We sell household appliances to several retail brands and need a robot vacuum that also wipes hard floors with a damp pad.
It sells at the cheap end, so cost decides close calls.

1. Volume: 50,000 a year.
2. It must pass under furniture 95 mm off the floor, measure no more than 400 mm in any direction with the mop fitted (flexible bristles aside), and turn on the spot without catching furniture.
3. Mass: 4 kg at most, with battery and water.
4. It runs 90 minutes on a charge and recharges within 5 hours.
5. Suction: 1 kPa. Room for at least 0.4 L of dirt, emptied from above without tools.
6. In room corners it must reach dirt at least 40 mm beyond its own body.
7. It wipes a strip at least 230 mm wide and carries at least 80 mL of water. Pad and tank come off without tools, and the pad is washable.
8. It drives at 0.25 m/s or more on hard floor and short carpet, and keeps both driven wheels on the floor where it falls 15 mm under one of them.
9. It stops at stairs, forwards and backwards. It notices furniture before touching it and also by touch, and stops when lifted.
10. It must use our existing dock: 24 V, 1 A, two sprung contacts 64 mm apart between centres, meeting the underside 12 mm above the floor and 48 mm behind the robot's front edge, with a left and a right infrared beam. It must also charge from our adapter, which has a 5.5 x 2.1 mm barrel plug.
11. Sales wants a remote control, a clock with a start time, spoken messages and an ultraviolet lamp over the floor. A coin cell, if used, may be reachable only with a tool.
12. The owner must be able to change the main battery with a screwdriver.

# The design

**A round body, built up from the battery**

Turning on the spot settles the outline. A body 340 wide with a square front has corners 240 from its centre, and in a turn they swing 70 beyond its sides. A round one stays near its own outline, so I take a radius of 170. The wheels stand 16.5 behind its middle, so the nose still swings out by about 17.

Run time comes next. I allow a mean draw of 19 W, so 90 minutes takes 28.5 Wh. Twelve sub-C nickel-cadmium cells of 2 Ah would give 28.8 Wh, which leaves 1 per cent to spare and nothing for age. I take cells of 2.4 Ah in the same size, which cost more: 14.4 V x 2.4 Ah = 34.6 Wh. Lithium would be lighter, but it needs cell protection and a stricter charger. I allow 12 x 58 g for the cells and 24 g for straps and sleeve, so the pack weighs 720 g. It measures 138.5 x 46.5 x 44.2. It stands on a cover 2 thick in a floor pan 12 above the ground, and ends at 58.2. Foam, the bay's roof, the main board, the top shell and the top panel stack above it to 85. Battery, bin and fan follow one another from front to rear, so none stands on another.

**From the corner to the bin**

Against both walls of a corner, a round body leaves a gap of 170 x 0.414 = 70 mm. Two side brushes sweep a radius of 82 about centres 133 from the middle, so they reach 133 + 82 - 170 = 45 beyond the rim. Inward they just pass the inlet's rounded front corners, 80 from their centres. A silicone scraper behind the inlet, with wings turned forward at 45 degrees, gathers what they throw.

I considered a roller brush in the inlet. With its housing it would take about 45 of length, where the plain inlet takes 19.5. The bin would lose 25 of depth and end under 0.3 L, and the roller needs another motor and gearbox. The plain inlet, 77 wide, wins on room and cost and loses on carpet.

The bin's inside averages 167 x 67 x 50.5, or 0.57 L. Filters take 0.08, which leaves about 0.48 L. A silicone flap at the mouth keeps dirt in when the fan stops. The bin lifts out under a hinged lid.

An axial fan of this size would need a far higher speed for 1 kPa. A closed radial impeller 62.6 across at 14,000 rpm has a tip speed of 46 m/s, and 1.2 x 46² = 2.5 kPa, of which I need 40 per cent. It lies behind the bin, with the duct running under its spiral into the eye. At its full 25 W the fan alone would empty the pack in 83 minutes, so it normally runs throttled.

**Keeping two wheels on the floor**

Fixed wheels would leave one hanging over a 15 mm hollow. A vertical slide would cure that, but the motor and its leads would travel with it. I put each wheel on a trailing arm with the motor on the pivot axis, so the leads hardly move. The pivot is 49.7 ahead of the axle and 4.7 above it; 24 degrees of swing lowers the wheel by 19.8.

The spring pulls 2 + 0.26 x (67.2 - 43) = 8.3 N, 35.8 above the pivot. That is 8.3 x 35.8 / 49.7 = 6.0 N at the wheel, and I estimate 6.5 N with the arm's weight. Driving adds to it: 0.12 N m on a radius of 32.5 is 3.7 N of thrust, which acts 37.2 below the pivot and presses the wheel down by 2.8 N more. The sum, 9.3 N, stays under the 11 N I expect each wheel to carry, so the arm rests on its upper stop. Without the tank a wheel carries about 10 N, and above about 0.15 N m the body begins to lift. A stiffer spring would hold a dropped wheel harder but lift the body sooner.

For 0.3 m/s the wheel turns at 88 rpm. Four spur stages give 36/13 x 40/13 x 38/14 x 30/12 = 57.8 to 1. The motor's 2.7 mN m, at 93 per cent a stage, becomes 0.117 N m, about the 0.12 I want, and its 5,800 rpm becomes 100. The last mesh is the hardest worked. At a peak of 0.35 N m the tooth force is 0.35 / 0.0126 = 28 N, and 28 / (3.8 x 0.7 x 0.26) = 40 MPa in the acetal pinion, which short peaks may reach. The board limits the current so that a jammed wheel spares the teeth. Every mesh but the fast, lightly loaded first one pairs acetal with nylon.

The 5 mm steel axle runs in a bronze bush that reaches into the hollow wheel, so the wheel's middle plane lies over the bush and not beyond it.

The brush drives reuse two of these gears and the pinion. Their 31.5 to 1 turns 1.2 mN m into about 0.03 N m at 165 rpm. The brushes push onto hexagons, so the owner can pull them off.

**Water in four millimetres**

A pump would cost a motor and tubes. I use a flat tank with 4 mm of water over about 308 cm², less the channels for the pad's tapes, baffles and wick seats: 106 mL. A notch in tank and pad leaves the ultraviolet lamp's window free. It costs about 10 cm² x 4 mm = 4 mL, and the wick beside it stands further in than its twin. Six felt wicks feed the pad. It hangs on hook-and-loop tape, and two barbed catches let the tank go at an estimated 25 N.

**Edges, furniture and the dock**

Five infrared sensors look down. The nose one is 41 ahead of the caster's trailing roller, but only 23 just after reversing; stopping from 0.3 m/s in 23 takes 2.0 m/s², within tyre grip. Two of the five look down 73 behind the wheel axis for reversing. Five obstacle sensors look through the bumper's dark window and slow the robot, because the bumper's 4 mm of travel can't stop it from full speed. Two sprung levers hold the bumper out and trip light barriers. The last 6 degrees of each arm's drop work a switch, which reports lifting.

Two nickelled brass plates meet the dock, and receivers beside the nose tell its beams apart.

**Making and assembling it**

At 50,000 a year, housings and gears are injection moulded: ABS for most shells, PC where parts must be clear or tough, acetal and nylon where they run. Faces lean about a degree, and inside corners have about half the wall as radius. The scraper's retainer and the charging plates are stamped, the axle is turned, the caster's stem is cold headed, and foam, felt and pad are die cut. Motors, pack, switches, bush and latch are bought.

The chassis takes most units from above. Each arm drops into half bearings and its housing closes them. Brush drives, fan, bumper levers, sensor carrier and main board follow. Leads run beside the bin's well, with a slack loop at each arm; only the display's ribbon goes to the top shell. The shell is screwed on from below, then come bumper, battery, scraper, brushes and tank.

**Verdicts**

- Volume: the processes suit 50,000 a year; cavities and cycle times are to be worked out. Cost: not costed, and has to be before release.
- Height 85 of 95: met. Greatest length 360 of 400, from bumper strip to pad: met. Turning: missed by about 17, because the nose swings out that far beyond the sides; close to a wall the robot must first move off. The pad overhangs the rear by 19.5 and can brush a chair leg. The body must grow to a radius of 170 + 17 = 187 about the present wheel axis; that takes in the pad, and 374 across is still under 400.
- Mass: I allow 3.6 kg, 3.7 with water, of the 4; not shown until the pieces are added up. The wider body adds about 191 cm² x 0.6 cm x 1.05 g/cm³ = 120 g of floor and top, so with it the robot comes to about 3.8 kg with water and has to be weighed.
- Run time: 14.4 x 2.4 / 19 = 1.82 h with the fan throttled, enough until age has taken 17 per cent: met by this sum. The 19 W are an allowance, so the run is still to be tested.
- Charging: 2.4 Ah x 1.2 / 0.8 A = 3.6 h, met. Cells that take 1.4 times their capacity would need 2.4 x 1.4 / 0.6 = 5.6 h at 0.6 A, so the charger gives 0.8 A of the dock's 1 A; even then that is 2.4 x 1.4 / 0.8 = 4.2 h.
- Suction: to be tested, and not available at full for 90 minutes. I ask the buyer whether 1 kPa must last that long; the fan alone could then take 25 x 1.5 = 37.5 Wh, and the pack would have to grow. Dirt room 0.48 L for 0.4, in a bin that lifts out by hand: met.
- Corner reach 45: met. The brushes stand 144 from the wider body's centre and need bristles 5 longer there: 144 + 87 - 187 = 44.
- Wiping width 258 for 230, water 106 mL for 80, removal without tools: met. Washing: not shown until the pad's fabric is chosen and washed. Nothing shuts the wicks, so the tank must come off at the dock, and the pad can't lift over carpet. I ask the buyer whether the owner may see to both; if not, they need a valve and a lift.
- Speed: 100 rpm gives 0.34 m/s for the 0.25 asked, at 2 x 0.117 / 0.0325 = 7.2 N of thrust. The damp pad's drag has to be measured against that; carpet to be tested. Wheel drop 19.8: met in reach, but I estimate only 3.6 N on a fully dropped wheel, so its grip is to be tested.
- Stairs, furniture and lifting: sensors provided, to be tested on dark floors, and just after reversing, when the controller's delay eats into the 23.
- Dock contacts 2 x 32 = 64 apart, 12 up and 48 behind the front edge: met. The adapter's plug fits; I ask the buyer whether it too gives 24 V. Finding the dock by its beams: to be tested.
- Clock and speech: coin cell, display, keys and speaker provided; the software isn't shown yet. Remote: receivers provided, but the handset isn't among the parts yet. A bought 38 kHz infrared one has to be added, on two AAA cells, so that it brings no second coin cell. The coin cell's cover needs a screwdriver: met. Lamp: met, with the tank too, which would cover most of the window if it had no notch. To spare the eyes of whoever lifts the robot, the controller puts the lamp out as soon as a drop switch trips or a downward sensor loses the floor, since a raised nose at first leaves the wheels standing.
- Battery change: two screws, met.

Other points stay open. The 18 mm caster roller needs twice its load in thrust to climb a 5 mm ledge, so it may balk there and needs to be larger. The lid's arms yield from about 20 N at its edge if forced past the stop, and need thicker necks. The gear cases have no seal but their seams, and have to be run in dust. Cadmium shuts the robot out of markets that ban it, such as the EU, so I ask the buyer where it will sell; nickel-metal hydride cells of the same size would need the charging checked again.

The model that follows doesn't have the wider body, nor the longer bristles that go with it. Shells, bumper, the sensors at the rim and the brush drives have to be laid out anew for them. Both hold up its release, as do the open points above and the buyer's answers.

design.py (build123d, millimetres) builds the pieces and their assembly, and ends with product, the parts list, where each made piece names the folder of its shop programs. Its other words: bodies: what moves as one, the first standing still; joins: how the copies of a body hold; joints: a tree, each at 0 in the pose drawn; stops: copies that meet at the end of a range; couples: gears, screws, belts and cables; followers: pushed along until they touch; rolls: how it runs on the floor; springs: their two ends; cables: drawn only; order: each copy with the way it comes from, and how far; show: about six seconds of the product at work; along: threaded on before the wire is fixed; limbs: a latch, tab or flap that bends as part of its piece; yearly: how many are made in a year; spec: the ratings, loads, sizes and flows of such a product; drives: what moves each axis. Part 1 of 4:

FILE: design.py
"""Round robot vacuum with two side brushes and a mop tank. +y is forward, z is up, the floor is z = 0."""

from functools import cache
from math import acos, atan2, cos, degrees, hypot, pi, radians, sin, sqrt, tan

from build123d import *


ADD, CUT, KEEP = Mode.ADD, Mode.SUBTRACT, Mode.INTERSECT
SIDES, HANDS = (1, -1), ("right", "left")


def polar(radius, angle, about=(0, 0)):
    return (about[0] + radius * cos(radians(angle)), about[1] + radius * sin(radians(angle)))


def pairs(*points):
    """Each point, and its twin on the left."""
    return [(side * x, y) for x, y in points for side in SIDES]


def both(*angles):
    """Each bearing from +x, and its twin on the left."""
    return [turn for angle in angles for turn in (angle, 180 - angle)]


def lean(height, angle=1.0):
    """How far a drafted face moves over this height."""
    return height * tan(radians(angle))


# Mouldings and screws
WALL, SHELL_T, THIN, RIB, DRAFT, LEAST_DRAFT = 2.5, 3.0, 2.0, 1.6, 1.0, 0.6
SHUT_OFF = 3  # degrees that an edge leans where the mould's halves shut on each other
WALL_R, THIN_R, SMALL_R = 1.2, 0.9, 0.6  # inside corners, about half of the wall
PILOT, CLEAR, BOSS = 2.3, 3.2, 6.0  # 2.9 thread-forming screws
SMALL_PILOT, SMALL_CLEAR, SMALL_BOSS = 1.75, 2.5, 4.6  # 2.2 thread-forming screws
VESTIGE = 0.6  # room beside a cover or pane for what is left of its gate

# Body
BODY_R, HEIGHT = 170, 85
PAN_Z, PAN_T, SEAM_Z = 12, 3, 34  # underside, its thickness, and the seam of chassis and top shell
FLOOR_Z = PAN_Z + PAN_T
FLAT_R, CREASE_R, CREASE_Z, EDGE_Z = 132, 157, 17, 21.5
PAN_SLOPE = (CREASE_Z - PAN_Z) / (CREASE_R - FLAT_R)
STEP_R, NOSE_R = 152.5, 160  # the chassis behind the bumper
SPLIT_Y, SPLIT_ANGLE, SPLIT_GAP = -8, 32, 8  # the slanted gap at each end of the bumper
LABEL_W, LABEL_Y, GATE_Y, GATE_D = 127, (-42, -6.5), -23.5, 14
SHELL_SCREWS = pairs((156.5, -12.5)) + pairs((70, -135), (52, 106))
TOWER_Z, TOWER_D, CUP_H, GUARD_Z = 54, (11.5, 10.5), 2, 59  # the top shell's bosses nest in cups on the towers
COLLAR_H, COLLAR_PLAY = 1.5, 0.35  # a collar under a foot centres it on its boss

# Top
DECK_Z, LEDGE_Z, TOP_R = 80.5, 81.2, 10
INSET_R, INSET_GAP, RING_R, LEDGE_R, PLATE_T = 133.7, 0.8, 144.5, 156, 3
PLATE_Z = HEIGHT - PLATE_T
HINGE_X, HINGE_Y, HINGE_Z, HINGE_T, STUB_D, LID_SWING = 101, 44.5, 79, 12, 3.5, 91.5
PANEL_Y, LID_Y, LATCH_Y = HINGE_Y - 10, HINGE_Y - 11.2, -78
LID_PRESS, FIELD_Y, FIELD_Z, STRIKER_Z, LATCH_POP = 0.7, -59, DECK_Z - 1.2, 73.5, 3  # the lid dips into a sunken field to free its latch
PANEL_SCREWS, PANEL_CUP_Z = pairs((114, 54), (84, 92)), 76.5
DISPLAY_Y, DISPLAY_Z, DISPLAY_W, DISPLAY_D = 113, 71.8, 93, 28
DISPLAY_HOLES, KEYS, DISPLAY_PLUG_X = pairs((43, 4)), pairs((25.5, -2), (35, -2)), 28
GRILLE_W, GRILLE_Z, EYE_Z = 126, 62, 48  # its width at the seam
PORT_ANGLES, PORT_W, PORT_Z, PORT_FACE = both(-25), 20, 60, 164  # switch and socket
PORT_FOOT = PORT_W + 2 * lean(PORT_Z - SEAM_Z, SHUT_OFF)  # a bezel's width at the seam
PORT_FLANGE, PORT_TAIL, BUTTRESS = 1.8, 7, (2.4, 13)  # bezels and grille lean on two buttresses each

# Bumper
BUMPER_R, BUMPER_Z, BUMPER_LIP_R, BUMPER_TRAVEL = 169.5, 21, 149, 4
RIM_Z, RIM_R, RIM_X, RIM_BEAD = 17.5, 159.5, 156, (1.3, 0.7)
RIM_SCREW_R, RIM_SCREW_ANGLES, RIM_BOSS_Z = 164.5, both(6.5, 39, 76), 31
RIM_SCREWS = [polar(RIM_SCREW_R, angle) for angle in RIM_SCREW_ANGLES]
RELIEF_D = 13.6  # the chassis makes room for the four front bosses
STOP_Y, STOP_T, KEEPER_R, KEEPER_ANGLES = 27, 4, 162.2, both(50, 57, 64)  # the rim hooks under the keepers
TOE_X, TOE_L, CHEEK_X, CHEEK_Y = (154.4, 156.8), 7, (157.7, 159.7), (16, 39)  # each stop has a toe that runs behind a cheek of the chassis
WINDOW_X, WINDOW_Z, WINDOW_EDGE, STRIP_Z = 150, (56, 70), 0.4, (25, 33)
LEVER_AT, LEVER_Z, LEVER_T, LEVER_TIP_X, LEVER_POST = (24, 147), 36, 5, 58, 6
LEVER_SPRING_X, LEVER_SPRING_Y, BARRIER_AT = 42, (134, 146), (54, 128)
BEAM_Y, FLAG_GAP = BARRIER_AT[1] + 12.8, 1.6  # at rest the flag stands this far from the beam

# Sensors
CLIFFS = [(155, 90)] + [(150, angle) for angle in both(28)] + [(158, angle) for angle in both(-34.5)]
LENS_L, LENS_W, LENS_Z, LENS_H = 20, 7.2, 19, 7
PANE, PANE_X, PANE_SEAT, CLIFF_FLOOR = (7.4, 4, 1), 4.8, 1.2, 2.2
SENSOR_W, SENSOR_L, SENSOR_T, SENSOR_HOLE, SENSOR_OPTICS = 17, 24, 1.0, (0, -5), 5.2
LOOKOUTS, LOOKOUT_R, LOOKOUT_Z = [90] + both(60, 32), 154, 66  # obstacle sensors
BEACONS, BEACON_R, RECEIVER = both(83), 151.5, (7, 6, 5)  # the right and left receivers of the dock's beams
CARRIER_R, CARRIER_END, CARRIER_Z = (142.5, 159.5), 27, GUARD_Z + THIN
CARRIER_POST, CARRIER_POST_R, CARRIER_POST_ANGLES = 5.6, 153, both(47)
CARRIER_SCREWS = [polar(CARRIER_POST_R, angle) for angle in CARRIER_POST_ANGLES] + pairs((13, 137))

# Battery, contacts and small covers
COVER_X, COVER_Y, COVER_NOTCH_Y, COVER_LEG_X, COVER_T = 72.5, (45, 120), 99, (46, 68), 2
COVER_SCREWS, COVER_SEAT, TONGUE_X, TONGUE_W = pairs((57.5, 113)), 14.5, 28, 12
BAY_X, BAY_Y, BAY_Z, PAD_SEAT_Z = 70.5, (46.6, 96.4), 59.5, 60.2
PACK, PACK_PAD = (138.5, 46.5, 44.2), (100, 30, 3)  # twelve sub-C cells (KR23/43) with straps, insulators and sleeve
PACK_Y = BAY_Y[1] - 0.6 - PACK[1] / 2  # its contacts press it to the bay's front wall
PACK_RIB_X, PACK_RIB_Y, PACK_RAMP_Z = 33, 48.9, (20, 26)  # two ribs stand behind the pack
COUPLER_AT, COUPLER_W, COUPLER_Z, COUPLER_TAG_Z = (50, 44), 20, (24, 50), 54  # the pack's connector, in a window of the bay
COUPLER_PITCH, COUPLER_SCREWS, COUPLER_FOOT, COUPLER_LEAF = 6, pairs((5, -5.2)), 1.5, (4, 0.4)
CONTACT_X, CONTACT_Y, CONTACT_W, CONTACT_L, CONTACT_R, CONTACT_CREASE, CONTACT_RAMP = 32, 122.5, 16, 19.6, 2, 3.5, 11
CONTACT_T, TAB_W, TAB_Y, TAB_Z, TAB_FOLD = 0.4, 5, 10.4, 16.4, 3
TAB_HEIGHT = TAB_Z - PAN_Z + TAB_FOLD + CONTACT_T * (0.75 * pi - 3)  # before it is folded
LAMP_AT, LAMP_ANGLE, LAMP_L, LAMP_W, LAMP_EAR, LAMP_Z = (-94, -81.5), -53, 40, 18, 24.5, 21
CELL_AT, CELL_ANGLE, CELL_COVER_X, CELL_COVER_Y, CELL_SCREW, CELL_ROOF_Z = (89, -72.5), -38, 14, (-18, 16), (2, 20.3), 20
CELL_SEAT, CELL_TONGUE_X, CELL_TONGUE_W = PAN_Z + 1.9, 1, 10  # the screw's head lies below the pan's face, clear of the tank
CELL_D, CELL_T, HOLDER_T, CLIP_T, CLIP_W = 20, 3.2, 1.2, 0.2, 3  # CR2032 and its holder
HOLDER_ANGLE, HOLDER_TAGS, HOLDER_TAG_Z = 200, (CELL_D / 2 + CLIP_T / 2, -7), 4  # plus and minus
SPEAKER_AT, SPEAKER_D, SPEAKER_Z = (92, -108), 28, 22
BOARD_Y, BOARD_Z, BOARD_W, BOARD_D, BOARD_T = 68, 64.4, 152, 60, 1.6
BOARD_HOLES = pairs((56, -9), (56, 15))
PLUG_Z, LANE_Z = BOARD_Z + BOARD_T + 2.6, 56  # heights of the plugs and of the harness

# The main board's sockets, by their place along its rear, side and front edges
REAR_SOCKETS = {"battery": 0, "clock cell": 10.5, "speaker": 18, "right rear cliff": 27.5, "switch": 38,
                "fan": -14, "receiver": -25.7, "lamp": -34.2, "left rear cliff": -43.7, "charging socket": -53.2}
SIDE_SOCKETS = {"wheel": -20, "drop switch": -8.5, "outer lookout": 1, "cliff": 12.5, "brush": 22}
FRONT_SOCKETS = {"charging plates": 0, "nose lookout": -9.2, "nose cliff": -20.3, "right beacon": 11, "left beacon": -30.3, "display": DISPLAY_PLUG_X,
                 "right light barrier": 40, "left light barrier": -40, "right inner lookout": 61.5, "left inner lookout": -61.5}
SOCKETS = ({name: ((x, -BOARD_D / 2), -90) for name, x in REAR_SOCKETS.items()} | {name: ((x, BOARD_D / 2), 90) for name, x in FRONT_SOCKETS.items()}
           | {f"{hand} {name}": ((side * BOARD_W / 2, y), 90 - 90 * side) for side, hand in zip(SIDES, HANDS) for name, y in SIDE_SOCKETS.items()})

# Air path
INLET_W, INLET_Y, INLET_R, THROAT_EAR, THROAT_Z, THROAT_TOP = 77, (21, 40.5), 5, (45, 31), 23, 56
MOUTH_W, MOUTH_Z, OUTLET_W, OUTLET_Z, GASKET_T, GASKET_RIM = 58, (33, 51), 80, (25, 55), 4, 4.5
SCRAPER_Y, SCRAPER_KNEE, SCRAPER_TIP, SCRAPER_R, RETAINER_W, BLADE_W = 10.3, 48.5, 77.3, 18, 8.6, 10.3
BLADE_T, RETAINER_T, SINK_D, SINK_HOLE = 1.5, 1.2, 4.2, 2.7
BLADE_SQUEEZE, SPACER_D = 0.25, 4.2  # the screws draw the retainer onto spacers
SCRAPER_SCREWS = [(0, 14.5)] + pairs((25.5, 14.5), (51, 19), (69.5, 37.3))
BIN_X, BIN_Y, BIN_Z, WELL_X, WELL_Z = 86.5, (-54.5, 18.8), (20, 73), 91, 23
BIN_MID = sum(BIN_Y) / 2
FILTER_W, FILTER_H, FILTER_T, MESH_T, FILTER_FOAM, FILTER_GAP = 100, 50, 11, 3, 2, 1.35
BIN_CATCH_L, BIN_CATCH_W, THUMB_L = 14, 11, 12  # each catch runs on past its barb as a thumb tab
FLAP_T, FLAP_LAP, FLAP_ROOT, FLAP_NUBS, NUB_D = 0.6, 3, (56, 62), [(0, 59)] + pairs((24, 59)), 3
HANDLE_R, HANDLE_W, HANDLE_T, HANDLE_Z = 42, 8, 4, BIN_Z[1] + WALL + 2.5
FAN_Y, DUCT_Y, DUCT_Z, VOLUTE_Z, IMPELLER_D, EYE_D, BLADES, VANE_H = -116, 59, 37, (39, 55), 62, 30, 9, 8.2
FAN_FEET, FAN_SCREWS = pairs((49, 38)) + [(-37, -24)], [(-31, 26), (54, 4), (-19, -32)]

# Mop
PAD_Y, PAD_X, PAD_T, BINDING_W = (-189.5, -28.5), 102.5, 3, 3.5
PAD_EDGE = [(96, -166.5), (130.5, -132), (125, -106.5), (107, -95), (PAD_X, -88)]
TANK_Z, TANK_T, FILL_AT, FILL_D = 4, 2, (0, -174), 10
WICKS, WICK_D = pairs((18, -75), (54, -75)) + [(86, -75), (-76, -70)], 6  # the last one stands clear of the lamp's notch
LAMP_NOTCH = [(-50, 10.5), (-50, -34), (-6, -34), (22, -9.5, 3), (22, 10.5, 3)]  # about the lamp
NOTCH_ENDS = [(-PAD_X, -52.8), (-114.7, -99.3)]  # where it meets the pad's edge
CATCH_AT, CATCH_Z, CATCH_W, CATCH_T, BARB = (62, -92), 26, 10, 1.6, 0.8
TAPES, TAPE_L, TAPE_W, TAPE_T = (-48, -148), 170, 20, 1.25  # mated, hooks and loops are 2.5 thick, and lie in channels of the tank

# Gears, as (module, teeth). Pinions are shifted out and wheels in by the same amount.
# Teeth, pins and the brush's shaft get 0.5 g of silicone grease (NLGI 2, safe on ABS) a gear case before it is shut.
SHIFT, BACKLASH, FACE, SHAFT_D, PIN_D, KNURL = 0.3, 0.1, 3.8, 2, 2, 0.06
PINION, PINION_L = (0.5, 12), 4
FIRST, SECOND, THIRD = ((0.5, 30), (0.5, 14)), ((0.5, 38), (0.6, 13)), ((0.6, 40), (0.7, 13))
AXLE_GEAR, BRUSH_GEAR = (0.7, 36), (0.7, 42)
CASE_T, CASE_H, GEAR_Z, MOTOR_D, MOTOR_HOLES = 1.5, 10.5, (1.9, 10.1), 24.4, 17
CASE_TOP, CASE_R = CASE_H + CASE_T, CASE_T / 2
WEB_RECESS, SPOKE_W, SPOKE_SINK = 1.8, 2, 0.3
GATE_R, AXLE_GATE_R, GATE_GROOVE = 3.9, 5.6, (2, 0.4)  # a gear is gated on a spoke, and the vestige runs in a groove of the case


def train(meshes, bearings):
    """Shaft centres from the output to the motor; each mesh is (wheel, pinion)."""
    centres = [(0, 0)]
    for (wheel, pinion), bearing in zip(meshes, bearings):
        centres.append(polar(wheel[0] * (wheel[1] + pinion[1]) / 2, bearing, centres[-1]))
    return centres


# Drive wheels. In an arm x is forward, y is up and z points outboard from the gear case's floor.
WHEEL_D, WHEEL_W, WHEEL_X, WHEEL_Y, RIM_D, TREAD, BLOCKS = 65, 18, 122.5, -16.5, 48, 1.8, 20
WHEEL_WELL_X, WHEEL_WELL_Y, POCKET_X, POCKET_Y = (110.7, 134), (-51, 23), 147, (-30.5, 6.5)
ARM_X, ARM_DROP = 132.3, 24
AXLE_D, AXLE_PLAY, AXLE_CHAMFER, AXLE_Z, BUSH, BUSH_SEAT = 5, 0.05, 0.4, (-17.5, 10), (8, 12), 7.94
WHEEL_SEAT_D, SHOULDER_Z = 4.5, CASE_T - BUSH[1] - 0.2  # knurled, the wheel's seat still passes the bush
TYRE_KEYS, TYRE_KEY = 6, (1, 4)  # on each half of the rim: number, height and width
WHEEL_MESHES = [(AXLE_GEAR, THIRD[1]), (THIRD[0], SECOND[1]), (SECOND[0], FIRST[1]), (FIRST[0], PINION)]
WHEEL_BEARINGS = (46, 3, -18, -25)  # the train arches over the pocket's edge
WHEEL_TRAIN = train(WHEEL_MESHES, WHEEL_BEARINGS)
PIVOT_Y, PIVOT_Z = WHEEL_Y + WHEEL_TRAIN[-1][0], WHEEL_D / 2 + WHEEL_TRAIN[-1][1]
ARM_SCREWS, SLEEVE_D, SLEEVE_L, TRUNNION_D = [(12, -12), (22, 25), (33.5, 0.5)], 28, 26, 8
BOX_Y, HOOD_Z, ROOF_Z = (WHEEL_WELL_Y[0], PIVOT_Y + 16.5), 67, 61.5
BOX_SCREWS, EAR_BEARINGS = [(102, 8), (154.5, -25.5), (102, -40), (124, 57.5)], (0, 180, 0, -90)  # round the arm's stop; each ear's way to its wall
EAR_W, EAR_T, GUSSET_H = 10.4, 3, 15
SPRING_X, SPRING_Y, SPRING_Z, SPRING_D = ARM_X + CASE_H - 1.5, -33, 73, 8
ANCHOR_Z, SPRING_START = SPRING_Z + 0.7, SPRING_Y + 3.5  # its loop lies under a washer
DROP_SWITCH, SWITCH_T, SWITCH_HINGE, SWITCH_SWING = (123.2, 10.1), 5.8, (-5.5, 5.7), 14  # worked by the last 6 degrees of the drop

# Side brushes. In a drive x points to the motor and z down from the gear case's top.
BRUSH_AT, BRUSH_R, BRUSH_PHASE, HUB_D, ARM_R, TUFT_Z = (104.5, 82.5), 82, 94, 26.6, 23, 10
DISH_R, DISH_Z, DRIVE_Z, DRIVE_ANGLE, HEX, HEX_GRIP = (20, 36), 16.5, 37, 133, 5, 0.2
BRUSH_MESHES = [(BRUSH_GEAR, THIRD[1]), (THIRD[0], SECOND[1]), (SECOND[0], PINION)]
BRUSH_TRAIN = train(BRUSH_MESHES, (0, 0, 0))
DRIVE_SCREWS = [(-13, 16), (-13, -16), (64.5, 0)]
DRIVE_MOTOR_R = 12  # the room round the pinion; the last screw's head passes behind its wall
GEARBOX_SCREWS = [(12.5, 14.5), (29.6, -11.6)]  # they shut the drive before it is fitted

# Caster
CASTER_Y, TURRET_D, TRAIL, ROLLER_D, ROLLER_W, CASTER_PIN = 123, 39, 9, 18, 16, (3, 24)
PIN_BOSS_X, PIN_BOSS_D, PIN_SLOT_L = 9.7, 9, CASTER_PIN[1] + 1  # a boss on each cheek shuts the pin's slot at its end
PIN_LIP, PIN_LIP_L = 0.2, 2.2  # the pin snaps past a lip on each side of its slot
TURRET_Z, SOCKET_Z, STEM_D, STEM_Z, COLLAR = 29, 42, 4, 21.8, (7, 2)
GROOVE, GROOVE_Z, STEM_TOP = (3.2, 0.65), SOCKET_Z + 0.2, SOCKET_Z + 2.5  # for an E-clip DIN 6799 3.2


# ---------------------------------------------------------------- sketches and features

def discs(points, diameter):
    with BuildSketch() as sketch:
        with Locations(*points):
            Circle(diameter / 2)
    return sketch.sketch


def disc(diameter, at=(0, 0)):
    return discs([at], diameter)


def slabs(points, width, length, radius=0):
    with BuildSketch() as sketch:
        with Locations(*points):
            RectangleRounded(width, length, radius) if radius else Rectangle(width, length)
    return sketch.sketch


def slab(x0, x1, y0, y1, radius=0):
    return slabs([((x0 + x1) / 2, (y0 + y1) / 2)], abs(x1 - x0), abs(y1 - y0), radius)


def outline(*corners):
    """A polygon; a third number rounds that corner."""
    with BuildSketch() as sketch:
        Polygon(*[corner[:2] for corner in corners], align=None)
        for x, y, radius in (corner for corner in corners if len(corner) == 3):
            fillet(sketch.vertices().sort_by_distance((x, y, 0))[0], radius)
    return sketch.sketch


def symmetric(*corners):
    """An outline from its right half."""
    return outline(*corners, *[(-corner[0], *corner[1:]) for corner in reversed(corners)])


def blended(sketch, radius):
    """A sketch with its inside corners rounded, or with a negative radius its outside ones."""
    with BuildSketch() as plan:
        add(sketch)
        offset(amount=radius)
        offset(amount=-radius)
    return plan.sketch


def flipped(sketch, plane=Plane.YZ):
    with BuildSketch() as twin:
        add(sketch)
        mirror(about=plane, mode=Mode.REPLACE)
    return twin.sketch


def twins(sketch):
    """A sketch on the right, and its mirror image on the left."""
    return sketch + flipped(sketch)


def drafted(sketch, start, end, angle=DRAFT, plane=Plane.XY, blend=0):
    """Solids that stand on the sketch at the height start and narrow on their way to end, where blend rounds their edges."""
    base, way, solids = plane.offset(start), plane.z_dir * (1 if end > start else -1), []
    for face in sketch.faces():
        with BuildPart() as block:
            extrude(base * face, amount=abs(end - start), dir=way)
            if angle:
                walls = block.faces().filter_by(lambda wall: abs(wall.normal_at().dot(way)) < 0.5)
                draft(walls, Plane(base.origin, z_dir=way), angle)
            if blend:
                fillet(block.faces().sort_by(Axis(base.origin, way))[-1].edges(), blend)
        solids += block.solids()
    return solids


def taper(sketch, start, end, mode=ADD, angle=DRAFT, plane=Plane.XY, blend=0):
    """Extrudes a sketch with draft."""
    add(drafted(sketch, start, end, angle, plane, blend), mode=mode)


def stand(solids, radius, mode=ADD, where=lambda middle: True):
    """Adds walls or bosses, and rounds the corners at their roots."""
    add(solids, mode=mode)
    fillet([edge for edge in edges(Select.NEW) if where(edge @ 0.5)], radius)


def flared(sketch, start, end, radius, angle=DRAFT, blend=0):
    """Drafted solids whose roots spread in a fillet onto the face at the height start."""
    way = 1 if end > start else -1
    with BuildPart() as footed:
        prism(disc(4 * BODY_R), start - way, start)
        taper(sketch, start, end, angle=angle, blend=blend)
        plate = footed.faces().filter_by(Plane.XY).filter_by_position(Axis.Z, start - 0.01, start + 0.01)[0]
        fillet([edge for root in plate.inner_wires() for edge in root.edges()], radius)
        prism(disc(5 * BODY_R), start - 2 * way, start, CUT)
    return footed.solids()


def catches(profile, middle, width, root, tip):
    """Two snap arms, or the steel that forms their barbs, from the side view of the right one. They are this wide at the root, and their flanks lean."""
    way = 1 if tip > root else -1
    flank = [(width / 2 - lean(way * (z - root), SHUT_OFF), z) for z in (root - 5 * way, tip + way)]
    with BuildPart() as arms:
        prism(twins(outline(*profile)), middle - width, middle + width, plane=FRONT)
        prism(Pos(middle, 0) * symmetric(*flank), -BODY_R, BODY_R, KEEP, Plane.YZ)
    return arms.solids()


def prism(sketch, start, end, mode=ADD, plane=Plane.XY):
    """Extrudes a sketch from one height to another."""
    extrude(plane.offset(start) * sketch, amount=end - start, dir=plane.z_dir, mode=mode)


def turned(profile, places=((0, 0),), mode=ADD):
    """Revolves a profile (radius, height) about upright axes."""
    with BuildPart() as body:
        revolve(Plane.XZ * profile, Axis.Z)
    add([Pos(*place) * body.part for place in places], mode=mode)


def pilot_holes(points, mouth, bottom, diameter=PILOT):
    return drafted(discs(points, diameter + 0.1), mouth, bottom, 0.55)


def pilots(points, mouth, bottom, diameter=PILOT):
    add(pilot_holes(points, mouth, bottom, diameter), mode=CUT)


def collars(points, seat, boss=BOSS + 0.4):
    """Rings under a foot, each with a lead-in, that nest on the chassis's bosses of this size at the pan."""
    bore = round(boss - 2 * lean(seat - PAN_Z + 1, LEAST_DRAFT) + COLLAR_PLAY, 1)
    taper(discs(points, bore + 2 * RIB), seat, seat - COLLAR_H)
    taper(discs(points, bore + 2 * lean(COLLAR_H, 10)), seat - COLLAR_H, seat, CUT, 10)


def radial(angle, radius=0):
    """Turns what is drawn ahead of the centre to this bearing."""
    return Rot(0, 0, angle - 90) * Pos(0, radius)


def placed(sketch, places):
    with BuildSketch() as copies:
        with Locations(*places):
            add(sketch)
    return copies.sketch


FRONT = Plane.XZ.rotated((0, 0, 180))  # height is its y, and it looks forward
LAMP, CELL = Pos(*LAMP_AT) * Rot(0, 0, LAMP_ANGLE), Pos(*CELL_AT) * Rot(0, 0, CELL_ANGLE)
HOLDER = Pos(*CELL_AT) * Rot(0, 0, HOLDER_ANGLE)
CLIFF_PLACES = [radial(angle, radius) for radius, angle in CLIFFS]
DRIVES = [Pos(side * BRUSH_AT[0], BRUSH_AT[1], DRIVE_Z) * Rot(0, 0, angle) * Rot(180, 0, 0) for side, angle in zip(SIDES, both(DRIVE_ANGLE))]


def spots(place, points):
    """Where points of a placed piece lie in plan."""
    return [tuple((place * Pos(*point)).position)[:2] for point in points]


def front_zone(shift=0.0):
    """All that lies ahead of the slanted ends of the rear wall."""
    y = lambda x: SPLIT_Y + shift + lean(BODY_R - x, SPLIT_ANGLE)
    return symmetric((138, y(138)), (185, y(185)), (185, 185))


def nose_relief(profile, shift, start, end):
    """The room that the bumper takes from a shell."""
    with BuildPart() as relief:
        turned(profile)
        taper(front_zone(shift), start, end, KEEP)
    return relief.part


# ---------------------------------------------------------------- chassis

def pan_z(radius):
    return PAN_Z + PAN_SLOPE * max(radius - FLAT_R, 0)


def dish(lift):
    """Profile of a brush's dished seat."""
    inner, outer = DISH_R
    return outline((0, 5), (outer + 8 + lift, 5), (outer + 8 + lift, PAN_Z - 0.8 + lift), (outer - 3 + lift / 3, PAN_Z + 0.5 + lift, 14),
                   (inner + 4 + lift / 3, DISH_Z + lift, 14), (0, DISH_Z + lift))


@cache
def chassis_skin():
    """The chassis's outer faces, carried up past all that stands on it."""
    rise = lambda radius, z: radius + lean(z - SEAM_Z)
    with BuildPart() as skin:
        turned(outline((0, PAN_Z), (FLAT_R, PAN_Z), (CREASE_R, CREASE_Z), (rise(BODY_R, EDGE_Z), EDGE_Z, 1.5), (rise(BODY_R, HEIGHT), HEIGHT), (0, HEIGHT)))
        step = outline((STEP_R - 2.2, 10), (STEP_R + 2, EDGE_Z, WALL_R), (rise(NOSE_R, EDGE_Z), EDGE_Z), (rise(NOSE_R, 90), 90), (180, 90), (180, 10))
        add(nose_relief(step, -0.2, 9, 91), mode=CUT)
        taper(slab(-13.2, 13.2, 146, 162.4, 2), HEIGHT, CREASE_Z - 0.5)  # frame of the nose sensor
        taper(placed(slab(-2.3, 2.3, 150, KEEPER_R + lean(HEIGHT - EDGE_Z)), [radial(angle) for angle in KEEPER_ANGLES]), HEIGHT, EDGE_Z)
        grow = lean(HEIGHT - EDGE_Z)
        taper(twins(slab(150, CHEEK_X[1] + grow, CHEEK_Y[0] - grow, CHEEK_Y[1] + grow)), HEIGHT, EDGE_Z)
        turned(dish(0), pairs(BRUSH_AT), CUT)
    return skin.part


def rests(inner, outer=107.8):
    """They carry the harness beside the bin's well."""
    return slab(inner, outer, -24.4, -22) + slab(inner, outer, -7.4, -5)


def chassis_pan():
    """Floor, rim and wheel boxes, with stock to spare on the outside."""
    rim, nose, under, (tower_x, tower_y) = BODY_R - WALL, NOSE_R - WALL, PAN_Z - 2, SHELL_SCREWS[0]
    box = blended(wheel_box(WALL) + rests(94, 110) + slab(POCKET_X + 1, tower_x, tower_y - 4.5, tower_y + 4.5) + disc(TOWER_D[0], SHELL_SCREWS[0]), 1.4)
    step = outline((143, under), (143, 16.8), (STEP_R - 1.5, 19, WALL_R), (STEP_R + 0.3, EDGE_Z + WALL), (nose - 0.2, EDGE_Z + WALL, WALL_R), (nose, SEAM_Z), (171, SEAM_Z), (171, under))
    with BuildPart() as pan:
        turned(outline((0, under), (0, FLOOR_Z), (FLAT_R - 0.3, FLOOR_Z, 20), (CREASE_R - 0.7, CREASE_Z + PAN_T - 0.1, 20), (rim - 0.2, EDGE_Z + PAN_T - 0.7, 1), (rim, SEAM_Z), (172, SEAM_Z), (172, under)))
        floor = pan.part
        stand(drafted(box, PAN_Z - 1, TOWER_Z + CUP_H, LEAST_DRAFT), 1)
        taper(slab(80, POCKET_X + 4.2, -70, 70), TOWER_Z + CUP_H + 1, PIVOT_Z, CUT, LEAST_DRAFT)
        with BuildPart(mode=CUT):
            taper(wheel_box(0.2), PIVOT_Z + 1, PAN_Z, angle=0.5)
            stand([floor], THIN_R, CUT)
        split(bisect_by=Plane.YZ)
        mirror(about=Plane.YZ)
        add(nose_relief(step, -3.2, 9, 46))
        turned(dish(PAN_T), pairs(BRUSH_AT))
    return pan.part


def cover_outline(grow=0.0):
    x, (rear, front), (inner, outer) = COVER_X + grow, (COVER_Y[0] - grow, COVER_Y[1] + grow), (COVER_LEG_X[0] - grow, COVER_LEG_X[1] + grow)
    return symmetric((x, rear, 14 + grow), (x, 92 + grow / 2, 8 + grow), (outer, 96.5 + grow / 2), (outer, front, 6 + grow), (inner, front, 6 + grow),
                     (inner, COVER_NOTCH_Y + grow, 6 - grow))


def bay_outline(grow=0.0):
    return slab(-BAY_X - grow, BAY_X + grow, BAY_Y[0] - grow, BAY_Y[1] + grow, 12.5 + grow)


def cell_cover_outline(grow=0.0):
    ear = slabs([(CELL_SCREW[0], CELL_SCREW[1] - 4)], 8 + 2 * grow, 16 + 2 * grow, 3.9 + grow)
    return symmetric((CELL_COVER_X + grow, CELL_COVER_Y[0] - grow, 7 + grow), (CELL_COVER_X + grow, CELL_COVER_Y[1] + grow, 2 + grow)) + ear


def wheel_box(grow=0.0):
    """Plan of the right wheel's box."""
    inner, rear, front = WHEEL_WELL_X[0] - grow, BOX_Y[0] - grow, BOX_Y[1] + grow
    middle, outer, knee = WHEEL_WELL_X[1] + grow, POCKET_X + grow, -35 - grow
    return outline((inner, rear, 1 + grow), (middle, rear, 1 + grow), (middle, knee, 4 - grow), (outer, knee, 1 + grow), (outer, front, 2.5 + grow), (inner, front, 1 + grow))


def inlet_outline(grow=0.0):
    return slab(-INLET_W / 2 - grow, INLET_W / 2 + grow, INLET_Y[0] - grow, INLET_Y[1] + grow, INLET_R + grow)


def tongue_marks(ahead, length):
    """A slot at each tongue of the two covers, this far ahead of the cover's rear edge."""
    return slabs(pairs((TONGUE_X, COVER_Y[0] + ahead)), TONGUE_W + 1, length) + CELL * slabs([(CELL_TONGUE_X, CELL_COVER_Y[0] + ahead)], CELL_TONGUE_W + 1, length)


def tongue_slots():
    """Windows for the covers' tongues."""
    return drafted(tongue_marks(1.8, 4), PAN_Z + 0.5, FLOOR_Z + 3.5, SHUT_OFF)


def tongue(rear):
    """Side view of a tongue that hooks over the chassis floor."""
    root = PAN_Z + 1
    return outline((rear, root), (rear + 1.9, root), (rear + 1.9, FLOOR_Z), (rear + 0.8, FLOOR_Z + 1.6), (rear - 2, FLOOR_Z + 1.6), (rear - 2, FLOOR_Z + 0.1), (rear, FLOOR_Z + 0.1))


def cradles(side):
    """The bores in which an arm swings."""
    axis = Plane((0, PIVOT_Y, PIVOT_Z), x_dir=(0, 1, 0), z_dir=(side, 0, 0))
    return drafted(disc(SLEEVE_D + 0.3), 105, 113, 0, axis) + drafted(disc(TRUNNION_D + 0.2), 145, 151, 0, axis)


def battery_bay():
    return drafted(bay_outline(), PAN_Z - 1, BAY_Z, LEAST_DRAFT, blend=WALL_R)


def pack_ribs():
    """On the bay's rear wall, each with a ramp that leads the pack in; they stop it before it overbends its contacts."""
    wall, (toe, knee) = BAY_Y[0], PACK_RAMP_Z
    with BuildPart() as ribs:
        taper(twins(slab(PACK_RIB_X - THIN / 2, PACK_RIB_X + THIN / 2, wall - 0.6, PACK_RIB_Y)), BAY_Z + 0.5, toe, angle=LEAST_DRAFT)
        prism(outline((wall, toe), (PACK_RIB_Y, knee), (PACK_RIB_Y, toe)), -BAY_X, BAY_X, CUT, Plane.YZ)
    return ribs.solids()


def chassis_notches():
    """Openings in the chassis's walls: for the pack's connector, for the bumper's four front bosses and its stops, and for the cell holder's tags."""
    sill, top = COUPLER_Z[0], BAY_Z + WALL + 0.5
    spread, stop = lean(top - sill, SHUT_OFF), STOP_T / 2 + lean(SEAM_Z + 1 - RIM_BOSS_Z, SHUT_OFF) + 0.05
    window = slabs([(COUPLER_AT[0], BAY_Y[0] + 0.5)], COUPLER_W + 0.5 + 2 * spread, 6.8 + 2 * spread)
    reliefs = discs([polar(NOSE_R, angle) for angle in RIM_SCREW_ANGLES[2:]], RELIEF_D + 2 * lean(GUARD_Z + 0.5 - CREASE_Z, SHUT_OFF))
    stop_ways = twins(slab(152, 163.5, STOP_Y - stop - BUMPER_TRAVEL, STOP_Y + stop))
    tags = HOLDER * slabs([(x, 0) for x in HOLDER_TAGS], 2.7, CLIP_W + 1.7, 0.9)
    openings = [(window, top, sill), (reliefs, GUARD_Z + 0.5, CREASE_Z - 1), (stop_ways, SEAM_Z + 1, 25), (tags, CELL_ROOF_Z + 3, CELL_ROOF_Z - 1)]
    return [notch for plan, start, end in openings for notch in drafted(plan, start, end, SHUT_OFF)]


def cell_recess():
    return drafted(CELL * (cell_cover_outline(0.2) + slabs([(CELL_COVER_X, 1.5)], 2 * VESTIGE, 7)), PAN_Z - 1, FLOOR_Z, 0)


def contact_bed(side):
    """The shallow seat of a charging plate, with a groove round it; its front rises with the pan."""
    crease, at = CONTACT_Y + CONTACT_CREASE, [(side * CONTACT_X, CONTACT_Y + 0.3)]
    ramp = lambda z: outline((100, 5), (100, z), (crease, z), (crease + 20, z + lean(20, CONTACT_RAMP)), (crease + 20, 5))
    with BuildPart() as bed:
        prism(ramp(PAN_Z + 1.7), -60, 60, plane=Plane.YZ)
        prism(slabs(at, 25, 28, 3) - slabs(at, 23, 26, 2), 0, 20, KEEP)
        prism(ramp(PAN_Z + CONTACT_T), -60, 60, plane=Plane.YZ)
        prism(slabs(at, 25, 28, 3), 0, 20, KEEP)
    return bed.part


def make_chassis():
    foot, caster, brushes = PAN_Z - 1, (0, CASTER_Y), pairs(BRUSH_AT)
    drive_screws = [point for place in DRIVES for point in spots(place, DRIVE_SCREWS)]
    board_screws = [(x, BOARD_Y + y) for x, y in BOARD_HOLES]
    fan_feet = [(x, FAN_Y + y) for x, y in FAN_FEET]
    lamp_screws, cell_screw = spots(LAMP, pairs((LAMP_EAR, 0))), spots(CELL, [CELL_SCREW])
    coupler_screws, fork_y = spots(Pos(*COUPLER_AT), COUPLER_SCREWS), BARRIER_AT[1] + 8.5
    drive_z, seat_y = DRIVE_Z - CASE_TOP, LEVER_SPRING_Y[0]
    tabs = pairs((CONTACT_X, CONTACT_Y - TAB_Y - 0.4), (CONTACT_X, CONTACT_Y + TAB_Y + 0.4))
    label = lambda grow: slab(-LABEL_W / 2 - grow, LABEL_W / 2 + grow, LABEL_Y[0] - grow, LABEL_Y[1] + grow, 2.5 + grow)
    with BuildPart() as chassis:
        add(chassis_pan())
        # what stands on the floor
        floor_ribs = slabs(pairs((12, BIN_MID), (34, BIN_MID), (54, BIN_MID), (74, BIN_MID)), RIB, 62) + slabs([(0, -46), (0, -33), (0, -7), (0, 6)], 148, RIB) + twins(slab(90, 109, -23, -23 + RIB) + slab(71, 87, 70, 70 + RIB))
        tower_x, tower_y = SHELL_SCREWS[2]
        bulkheads = twins(blended(outline((tower_x - 1.3, tower_y), (tower_x + 1.3, tower_y), (tower_x + 1.3, -62, 4), (52, -62), (52, -64.6), (tower_x - 1.3, -64.6))
                                  + disc(TOWER_D[1], SHELL_SCREWS[2]), 1.5))
        rear_ribs = placed(slab(-RIB / 2, RIB / 2, 72, 169), [radial(angle) for angle in both(-72, -81)] + [radial(-90)]) + slabs([(0, -104), (0, -122)], 2 * SHELL_SCREWS[2][0], RIB)
        guard = (disc(2 * NOSE_R - 0.4) - disc(2 * (NOSE_R - WALL))) & twins(slab(68, 170, CHEEK_Y[1] - 1, 170))
        spring_seats = twins(slab(LEVER_SPRING_X - 4.6, LEVER_SPRING_X + 4.6, seat_y - 2, seat_y + 4))
        thick, deep = BUTTRESS
        beside_ports = lambda inner, outer: placed(twins(slab(PORT_W / 2 + 1, PORT_W / 2 + 1 + thick, inner, outer)), [radial(angle) for angle in PORT_ANGLES])
        behind_grille = lambda inner, outer: placed(slab(-thick / 2, thick / 2, inner, outer), [radial(angle) for angle in both(-68)])
        carrier_ties = placed(slab(-1.1, 1.1, CARRIER_POST_R, NOSE_R - 1), [radial(angle) for angle in CARRIER_POST_ANGLES])
        stand(drafted(disc(TURRET_D + 7.5, caster), foot, TURRET_Z + 4, blend=THIN + 1), WALL_R)
        stand(drafted(discs(brushes, HUB_D + 6.5), foot, drive_z), THIN_R)
        stand(drafted(disc(SPEAKER_D + 3.5, SPEAKER_AT), foot, SPEAKER_Z + 2), WALL_R)
        stand(drafted(bulkheads, foot, TOWER_Z + CUP_H, LEAST_DRAFT), WALL / 2)
        taper(twins(slab(40, 80, tower_y + 6.5, -55)), TOWER_Z + CUP_H + 1, TOWER_Z, CUT)
        stand(drafted(beside_ports(PORT_FACE + 0.1 - deep, PORT_FACE + 0.1), foot, PORT_Z - 4, LEAST_DRAFT), WALL_R)
        stand(drafted(behind_grille(165.2 - deep, 165.2), foot, GRILLE_Z - 4, LEAST_DRAFT), THIN_R)
        stand(drafted(slabs(pairs(CATCH_AT), 8, CATCH_W + 5, 1.5), foot, CATCH_Z), THIN_R)
        stand(drafted(spring_seats, foot, LEVER_Z + LEVER_T + 1, LEAST_DRAFT), THIN_R)
        stand(drafted(discs(pairs(LEVER_AT), LEVER_POST + 2.4), foot, LEVER_Z, LEAST_DRAFT), SMALL_R)
        free_bosses = [(pairs(*BOX_SCREWS[::2]), BOSS + 0.4, PIVOT_Z), (fan_feet, BOSS + 0.4, DUCT_Z), (pairs(THROAT_EAR), BOSS, THROAT_Z),
                       (lamp_screws, SMALL_BOSS, LAMP_Z), (pairs(BARRIER_AT), SMALL_BOSS + 0.4, LEVER_Z - 4)]
        for points, diameter, top in free_bosses:
            stand(drafted(discs(points, diameter), foot, top, LEAST_DRAFT), THIN_R)
        add([*flared(cover_outline(THIN - 0.05), FLOOR_Z - 0.05, FLOOR_Z + THIN, THIN_R), *drafted(CELL * cell_cover_outline(THIN), foot, FLOOR_Z + THIN),
             *drafted(placed(slabs([(0, 0)], LENS_L + 4.4, LENS_W + 4.4, 2), CLIFF_PLACES), foot, LENS_Z + LENS_H)])
        add([*flared(bay_outline(WALL - 0.05), FLOOR_Z + THIN, BAY_Z + WALL, THIN_R, LEAST_DRAFT, WALL + WALL_R), *flared(disc(27.3, CELL_AT), FLOOR_Z + THIN, CELL_ROOF_Z + THIN, THIN_R, blend=THIN + SMALL_R),
             *flared(disc(8.4, caster), TURRET_Z + 4, SOCKET_Z, THIN_R)])
        add([*drafted(blended(floor_ribs, RIB / 2), foot, BIN_Z[0], LEAST_DRAFT), *drafted(blended(rear_ribs, RIB / 2), foot, 22, LEAST_DRAFT), *drafted(guard, SEAM_Z - 1, GUARD_Z, LEAST_DRAFT),
             *drafted(slabs(pairs((CONTACT_X, CONTACT_Y)), TAB_W + 4, CONTACT_L + 6) + label(THIN), foot, TAB_Z - 0.6), *drafted(slabs(tabs, TAB_W + 4, 8), foot, TAB_Z),
             *drafted(disc(GATE_D + 5, (0, GATE_Y)), foot, FLOOR_Z + THIN), *drafted(twins(slab(POCKET_X + 1, 153, 42, BOX_Y[1] + THIN)), foot, PIVOT_Z),
             *drafted(twins(rests(94)), foot, LANE_Z - 1.3, LEAST_DRAFT), *drafted(twins(rests(104.4)), foot, LANE_Z + 3.5, LEAST_DRAFT),
             *drafted(beside_ports(PORT_FACE + PORT_FLANGE, 168.5), foot, SEAM_Z - 1, LEAST_DRAFT), *drafted(behind_grille(160, 168.5), foot, SEAM_Z - 1, LEAST_DRAFT),
             *drafted(slabs(pairs((BARRIER_AT[0], fork_y)), 10.2, 2.2), foot, LEVER_Z - 1, LEAST_DRAFT),
             *drafted(carrier_ties, foot, GUARD_Z - 3, LEAST_DRAFT), *drafted(slab(-5, 5, BAY_Y[1] + 1, BAY_Y[1] + 5), foot, TURRET_Z + 0.5)])
        bosses = [(SHELL_SCREWS[4:], TOWER_D[1], TOWER_Z + CUP_H), (pairs(*BOX_SCREWS[1::2]), BOSS + 0.4, PIVOT_Z),
                  (drive_screws, BOSS + 0.2, drive_z), (SCRAPER_SCREWS, SMALL_BOSS, BIN_Z[0] - 0.5), (COVER_SCREWS, 10.5, 18.5), (COVER_SCREWS, BOSS, 24.5),
                  (cell_screw, SMALL_BOSS + 0.4, 24), (coupler_screws, SMALL_BOSS + 0.2, COUPLER_Z[0]), (CARRIER_SCREWS, CARRIER_POST, GUARD_Z)]
        add([boss for points, diameter, top in bosses for boss in drafted(discs(points, diameter), foot, top, LEAST_DRAFT)])
        add([*drafted(discs(board_screws, SMALL_BOSS + 0.4), BAY_Z + 1, BOARD_Z), *drafted(discs(pairs(LEVER_AT), LEVER_POST), LEVER_Z - 1, LEVER_Z + LEVER_T + 0.3, LEAST_DRAFT)])
        add(chassis_skin(), mode=KEEP)
        # bays and seats that open downward
        add([*drafted(cover_outline(0.2) + slabs([(COVER_X, 73.5)], 2 * VESTIGE, 8), foot, PAN_Z + COVER_T, 0), *battery_bay(), *tongue_slots(),
             *drafted(slabs([(0, sum(BAY_Y) / 2)], PACK_PAD[0] + 1.5, PACK_PAD[1] + 1.5, 3), BAY_Z, PAD_SEAT_Z),
             *drafted(disc(TURRET_D + 3, caster), foot, TURRET_Z + 2, blend=1), *drafted(discs(SHELL_SCREWS[:2], 8), foot, TOWER_Z - THIN, LEAST_DRAFT),
             *drafted(discs(SHELL_SCREWS[2:], 7), foot, TOWER_Z - THIN, LEAST_DRAFT), *drafted(discs(COVER_SCREWS, 8.4), foot, 16.5),
             *cell_recess(), *drafted(disc(23.8, CELL_AT), foot, CELL_ROOF_Z, blend=SMALL_R),
             *drafted(label(0) - disc(3, (0, GATE_Y)), foot, PAN_Z + 1.4, 0), *[contact_bed(side) for side in SIDES]], mode=CUT)
        add(pack_ribs())
        turned(outline((1.5, foot), (GATE_D / 2, foot), (GATE_D / 2, PAN_Z + 2.8), (3, PAN_Z + 1.7), (1.5, PAN_Z + 1.7)), [(0, GATE_Y)], CUT)
        taper(slabs(pairs((23.5, COVER_NOTCH_Y + 2)), 16, 11, 5.4), foot, PAN_Z + 1.5, CUT, 50)  # finger scoops
        # rooms that open upward
        with BuildPart(mode=CUT):
            turned(outline((0, SPEAKER_Z + 2), (165, SPEAKER_Z + 2), (165, pan_z(165) + PAN_T), (FLAT_R - 0.3, FLOOR_Z), (0, FLOOR_Z)))
            stand(drafted(disc(SPEAKER_D - 2, SPEAKER_AT), SPEAKER_Z + 1, foot), THIN_R, KEEP, lambda middle: middle.Z < SPEAKER_Z)
        add([*cradles(1), *cradles(-1), *drafted(disc(SPEAKER_D + 0.3, SPEAKER_AT), SPEAKER_Z + 3, SPEAKER_Z, 0),
             *drafted(discs(SHELL_SCREWS, BOSS + 0.3 + 2 * lean(CUP_H, 12)), TOWER_Z + CUP_H, TOWER_Z, 12), *drafted(slabs(pairs((BARRIER_AT[0], fork_y)), 6.4, 4), LEVER_Z, LEVER_Z - 4),
             *drafted(tongue_marks(-1.5, 3.4), FLOOR_Z + 2.5, FLOOR_Z, 0), *drafted(LAMP * slabs([(0, 0)], LAMP_L + 3.6, LAMP_W + 3.6, 3), FLOOR_Z + 2.5, FLOOR_Z, 0),
             *drafted(twins(slab(LEVER_SPRING_X - 2.8, LEVER_SPRING_X + 2.8, seat_y - 0.4, seat_y + 6)), 45, LEVER_Z - 0.2, LEAST_DRAFT),
             *drafted(twins(slab(LEVER_SPRING_X - 2.7, LEVER_SPRING_X + 2.7, seat_y - 0.2, seat_y + 2)), LEVER_Z, 17.5, LEAST_DRAFT)], mode=CUT)
        # openings
        wells = twins(slab(*WHEEL_WELL_X, *WHEEL_WELL_Y, 1) + slab(WHEEL_WELL_X[1] - 2, POCKET_X, *POCKET_Y, 1))
        toe_ways = twins(slab(152.2, CHEEK_X[0] + 0.3, STOP_Y, STOP_Y + STOP_T / 2 + TOE_L + 1))
        sound_holes = discs([SPEAKER_AT] + [polar(5 * ring, 60 / ring * k, SPEAKER_AT) for ring in (1, 2) for k in range(6 * ring)], 3)
        add([*drafted(wells, PIVOT_Z + 1, foot, 0), *drafted(inlet_outline(0.15) + LAMP * slabs([(0, 0)], LAMP_L, LAMP_W, 2) + sound_holes, foot, 19.5, 0),
             *drafted(discs(brushes, HUB_D + 2.4), drive_z + 1, foot),
             *drafted(placed(slabs([(0, 0)], LENS_L + 0.65, LENS_W + 0.65, 1.3), CLIFF_PLACES), SEAM_Z + 1, foot),
             *chassis_notches(), *drafted(toe_ways, GUARD_Z, 25, LEAST_DRAFT),
             *drafted(slabs(pairs((CATCH_AT[0] - 0.6, CATCH_AT[1])), CATCH_T + 1.8, CATCH_W + 0.8), CATCH_Z + 1, foot, LEAST_DRAFT),
             *drafted(slabs(tabs, TAB_W + 0.6, 1.3), TAB_Z + 1, foot, LEAST_DRAFT),
             *drafted(discs(SHELL_SCREWS, CLEAR), TOWER_Z - 3, TOWER_Z + 1, 0),
             *drafted(disc(STEM_D + 0.45, caster), SOCKET_Z + 1, TURRET_Z, 0.55)], mode=CUT)
        taper(discs(SCRAPER_SCREWS, SPACER_D), PAN_Z, PAN_Z - BLADE_T)
        holes = [(pairs(*BOX_SCREWS), PIVOT_Z, 20, PILOT), (fan_feet, DUCT_Z, 17, PILOT), (drive_screws, drive_z, 18.2, PILOT), (board_screws, BOARD_Z, BAY_Z - 0.5, SMALL_PILOT),
                 (pairs(THROAT_EAR), THROAT_Z, FLOOR_Z, PILOT), (pairs(LEVER_AT), LEVER_Z + LEVER_T + 0.3, 21, PILOT), (COVER_SCREWS, 16.5, 26, PILOT),
                 (pairs(BARRIER_AT), LEVER_Z - 4, 18, SMALL_PILOT), (lamp_screws, LAMP_Z, 15, SMALL_PILOT), (cell_screw, FLOOR_Z, 22.6, SMALL_PILOT),
                 (coupler_screws, COUPLER_Z[0], FLOOR_Z, SMALL_PILOT), (CARRIER_SCREWS, GUARD_Z, GUARD_Z - 14, SMALL_PILOT),
                 (SCRAPER_SCREWS, PAN_Z - BLADE_T, BIN_Z[0] - 1.6, SMALL_PILOT)]
        add([hole for points, mouth, bottom, diameter in holes for hole in pilot_holes(points, mouth, bottom, diameter)], mode=CUT)
    return chassis.part


def make_battery_cover():
    top = PAN_Z + COVER_T
    with BuildPart() as cover:
        prism(cover_outline(), PAN_Z, top)
        turned(dish(0), pairs(BRUSH_AT), CUT)
        taper(discs(COVER_SCREWS, 8.1), top, 16.5)
        taper(discs(COVER_SCREWS, 6), PAN_Z, COVER_SEAT, CUT)
        prism(discs(COVER_SCREWS, CLEAR), PAN_Z, 17, CUT)
        for x, _ in pairs((TONGUE_X, 0)):
            prism(tongue(COVER_Y[0]), x - TONGUE_W / 2, x + TONGUE_W / 2, plane=Plane.YZ)
    return cover.part


def make_cell_cover():
    """A tongue at one end and a screw at the other, so that it opens only with a tool; the screw's thread can't slip back through its hole."""
    with BuildPart() as cover:
        prism(cell_cover_outline(), PAN_Z, FLOOR_Z)
        prism(disc(14) - disc(11.6), FLOOR_Z, CELL_ROOF_Z - HOLDER_T - CELL_T - 0.1)  # holds the cell up
        prism(tongue(CELL_COVER_Y[0]), CELL_TONGUE_X - CELL_TONGUE_W / 2, CELL_TONGUE_X + CELL_TONGUE_W / 2, plane=Plane.YZ)
        prism(disc(4.8, CELL_SCREW), PAN_Z, CELL_SEAT, CUT)
        prism(disc(SMALL_PILOT + 0.1, CELL_SCREW), PAN_Z, FLOOR_Z, CUT)
    return cover.part

def make_lamp_window():
    with BuildPart() as window:
        prism(slabs([(0, 0)], LAMP_L - 0.2, LAMP_W - 0.2, 1.9), 0.4, PAN_T)
        prism(slabs([(0, 0)], LAMP_L + 3, LAMP_W + 3, 3), PAN_T, PAN_T + 1.2)
        prism(slabs([(0, 0)], LAMP_L - 5, LAMP_W - 5, 1), 0.4, 0.8, CUT)
    return window.part


def make_contact(folded=True):
    """A charging plate, about the middle of its upper face; a tab at each end is folded over the chassis floor."""
    t, grip = CONTACT_T, TAB_Z - PAN_Z - CONTACT_T
    rise = lean(TAB_Y - CONTACT_CREASE, CONTACT_RAMP)

    def tab(way):
        """From the tab's root up its inner face, and down its outer."""
        if folded:
            return [(way * TAB_Y, grip, t), (way * (TAB_Y - TAB_FOLD), grip), (way * (TAB_Y - TAB_FOLD), grip + t), (way * (TAB_Y + t), grip + t, 2 * t)]
        return [(way * TAB_Y, TAB_HEIGHT), (way * (TAB_Y + t), TAB_HEIGHT)]

    under = t / cos(radians(CONTACT_RAMP))
    strip = outline((CONTACT_CREASE, 0, t), (TAB_Y, rise, t), *tab(1), (TAB_Y + t, rise + lean(t, CONTACT_RAMP) - under, 2 * t),
                    (CONTACT_CREASE + lean(t, CONTACT_RAMP / 2), -t, 2 * t), (-TAB_Y - t, -t, 2 * t), *reversed(tab(-1)), (-TAB_Y, 0, t))
    with BuildPart() as plate:
        prism(strip, -CONTACT_W / 2, CONTACT_W / 2, plane=Plane.YZ)
        prism(twins(slab(TAB_W / 2, 10, -15, 15)), 2.5, 10, CUT)
        prism(slabs([(0, 0)], 20, 30) - slabs([(0, 0)], CONTACT_W, CONTACT_L, CONTACT_R) - slabs([(0, 0)], TAB_W, 30), -1, 3, CUT)
    return plate.part


def make_cliff_holder():
    (length, width, _), end, side, radius = PANE, LENS_L / 2 - 1, LENS_W / 2 - 0.95, 0.5
    with BuildPart() as rooms:
        taper(symmetric((0.7, 1.4), (0.7, -side, radius), (end, -side, radius), (end, side, radius)), LENS_H + 1.2, CLIFF_FLOOR, angle=LEAST_DRAFT)
        fillet(rooms.edges().group_by(Axis.Z)[0].filter_by(lambda edge: abs(edge.center().X) > 0.1 or edge.length > end), radius - 0.1)
    with BuildPart() as holder:
        taper(slabs([(0, 0)], LENS_L + 0.28, LENS_W + 0.28, 1.1), LENS_H + 1.2, 0)
        prism(slab(-7, 7, -LENS_W / 2 - 1.8, -LENS_W / 2 + 0.5), LENS_H, LENS_H + 1.2)
        add(rooms.part, mode=CUT)
        prism(slabs(pairs((PANE_X, 0)), length + 0.2, width + 0.2, 0.6) + slabs(pairs((PANE_X, -width / 2)), 2.4, 2 * VESTIGE), 0, PANE_SEAT, CUT)
        prism(discs(pairs((SENSOR_OPTICS, -0.3)), 3.1), 0, CLIFF_FLOOR, CUT)
    return holder.part


def make_cliff_lens():
    with BuildPart() as lens:
        prism(slabs([(0, 0)], PANE[0], PANE[1], 0.5), 0, PANE[2])
    return lens.part


def make_sensor_carrier():
    """An opaque arc on the chassis, behind the bumper's window. Each obstacle board lies face down between two fences, and roofs
    a tunnel for its emitter and another for its phototransistor. Each beacon receiver is shaded from the other's side."""
    (inner, outer), edge, end = CARRIER_R, SENSOR_W / 2 + 0.15, polar(200, CARRIER_END)
    lookouts, back, front = [radial(angle, LOOKOUT_R) for angle in LOOKOUTS], inner - LOOKOUT_R + 0.3, outer - LOOKOUT_R - 0.5
    screws, half = [point for place in lookouts for point in spots(place, [SENSOR_HOLE])], RECEIVER[0] / 2 + 0.1
    tunnels = twins(slab(edge - 1, edge + 1.5, back, front)) + slab(-RIB / 2, RIB / 2, back, front) + slab(-3.4, 3.4, front - 1.5, front) + disc(SMALL_BOSS + 0.4, SENSOR_HOLE)
    hood = slab(-half - 1.5, -half, -RECEIVER[2] - 1.6, outer - BEACON_R - 0.5) + slab(half, half + 1.5, -RECEIVER[2] - 1.6, 0)
    with BuildPart() as carrier:
        prism(((disc(2 * outer) - disc(2 * inner)) & symmetric((1, 0), end, (end[0], 200))) + slabs([(x, y + 3) for x, y in CARRIER_SCREWS[2:]], 6.4, 12.4, 3), GUARD_Z, CARRIER_Z)
        taper(placed(tunnels, lookouts), CARRIER_Z, LOOKOUT_Z)
        taper(placed(twins(slab(edge, edge + 1.35, back + 1, front - 1)), lookouts), LOOKOUT_Z, LOOKOUT_Z + SENSOR_T + 1, angle=4)
        taper(twins(radial(BEACONS[0], BEACON_R) * hood), CARRIER_Z, CARRIER_Z + RECEIVER[1] + 1)
        collars(CARRIER_SCREWS[:2], GUARD_Z, CARRIER_POST)
        pilots(screws, LOOKOUT_Z, GUARD_Z + 0.9, SMALL_PILOT)
        prism(discs(CARRIER_SCREWS, SMALL_CLEAR), GUARD_Z, CARRIER_Z, CUT)
    return carrier.part


def make_sensor_board():
    with BuildPart() as board:
        prism(slab(-SENSOR_W / 2, SENSOR_W / 2, -SENSOR_L, 0, 0.8) - disc(2.4, SENSOR_HOLE), 0, SENSOR_T)
    return board.part


def make_main_board():
    with BuildPart() as board:
        prism(slabs([(0, 0)], BOARD_W, BOARD_D, 3) - discs(BOARD_HOLES, 2.4), 0, BOARD_T)
    return board.part


def make_display_board():
    with BuildPart() as board:
        prism(slabs([(0, 0)], DISPLAY_W, DISPLAY_D, 3) - discs(DISPLAY_HOLES, 2.4), 0, BOARD_T)
    return board.part


# ---------------------------------------------------------------- top shell, lid and panel

def wall_r(z, inset=0.0):
    """Radius of the top shell's wall at this height."""
    return BODY_R - inset - lean(z - SEAM_Z)


@cache
def shell_skin():
    ring = INSET_R + INSET_GAP
    with BuildPart() as skin:
        turned(outline((0, SEAM_Z), (BODY_R, SEAM_Z), (wall_r(HEIGHT - 1), HEIGHT - 1, TOP_R), (BUMPER_LIP_R, HEIGHT), (ring + 0.1, HEIGHT, 0.8), (ring, DECK_Z), (0, DECK_Z)))
        step = outline((RING_R - 0.2, 90), (RING_R, LEDGE_Z), (LEDGE_R, LEDGE_Z, 1.5), (LEDGE_R + 0.9, 30), (180, 30), (180, 90))
        add(nose_relief(step, -1, 91, 29), mode=CUT)
        prism(inset(-150, FIELD_Y, -0.4), FIELD_Z, DECK_Z + 1, CUT)
    return skin.part


def bin_well():
    """The room in which the bin stands, with four guide ribs."""
    guides = slabs(pairs((WELL_X, -42), (WELL_X, 6)), 2 * (WELL_X - BIN_X - 0.75), RIB)
    return drafted(blended(slab(-WELL_X, WELL_X, BIN_Y[0] - 1, BIN_Y[1] + 1, 5) - guides, -THIN_R), DECK_Z, WELL_Z, LEAST_DRAFT)


def well_notches():
    """Ways through the well for the throat and the fan's duct."""
    throat, duct = slab(-INLET_W / 2 - 4, INLET_W / 2 + 4, BIN_Y[1] - 3, BIN_Y[1] + 7), slab(-49.7, 49.7, BIN_Y[0] - 7, BIN_Y[0] + 3)
    return drafted(throat, WELL_Z - 1, THROAT_TOP + 2, SHUT_OFF) + drafted(duct, WELL_Z - 1, OUTLET_Z[1] + 6.5, SHUT_OFF)


def wall_notches():
    """Openings in the top shell's wall: behind the bumper, for switch and socket, and for the grille."""
    ports = placed(slabs([(0, 0)], PORT_FOOT + 0.4, 14), [radial(angle, BODY_R) for angle in PORT_ANGLES])
    openings = [(slab(-166, 166, 12, 166), 73), (ports, PORT_Z + 0.1), (slab(-GRILLE_W / 2 - 0.3, GRILLE_W / 2 + 0.3, -175, -145), GRILLE_Z + 0.1)]
    return [notch for plan, top in openings for notch in drafted(plan, SEAM_Z - 1, top, SHUT_OFF)]
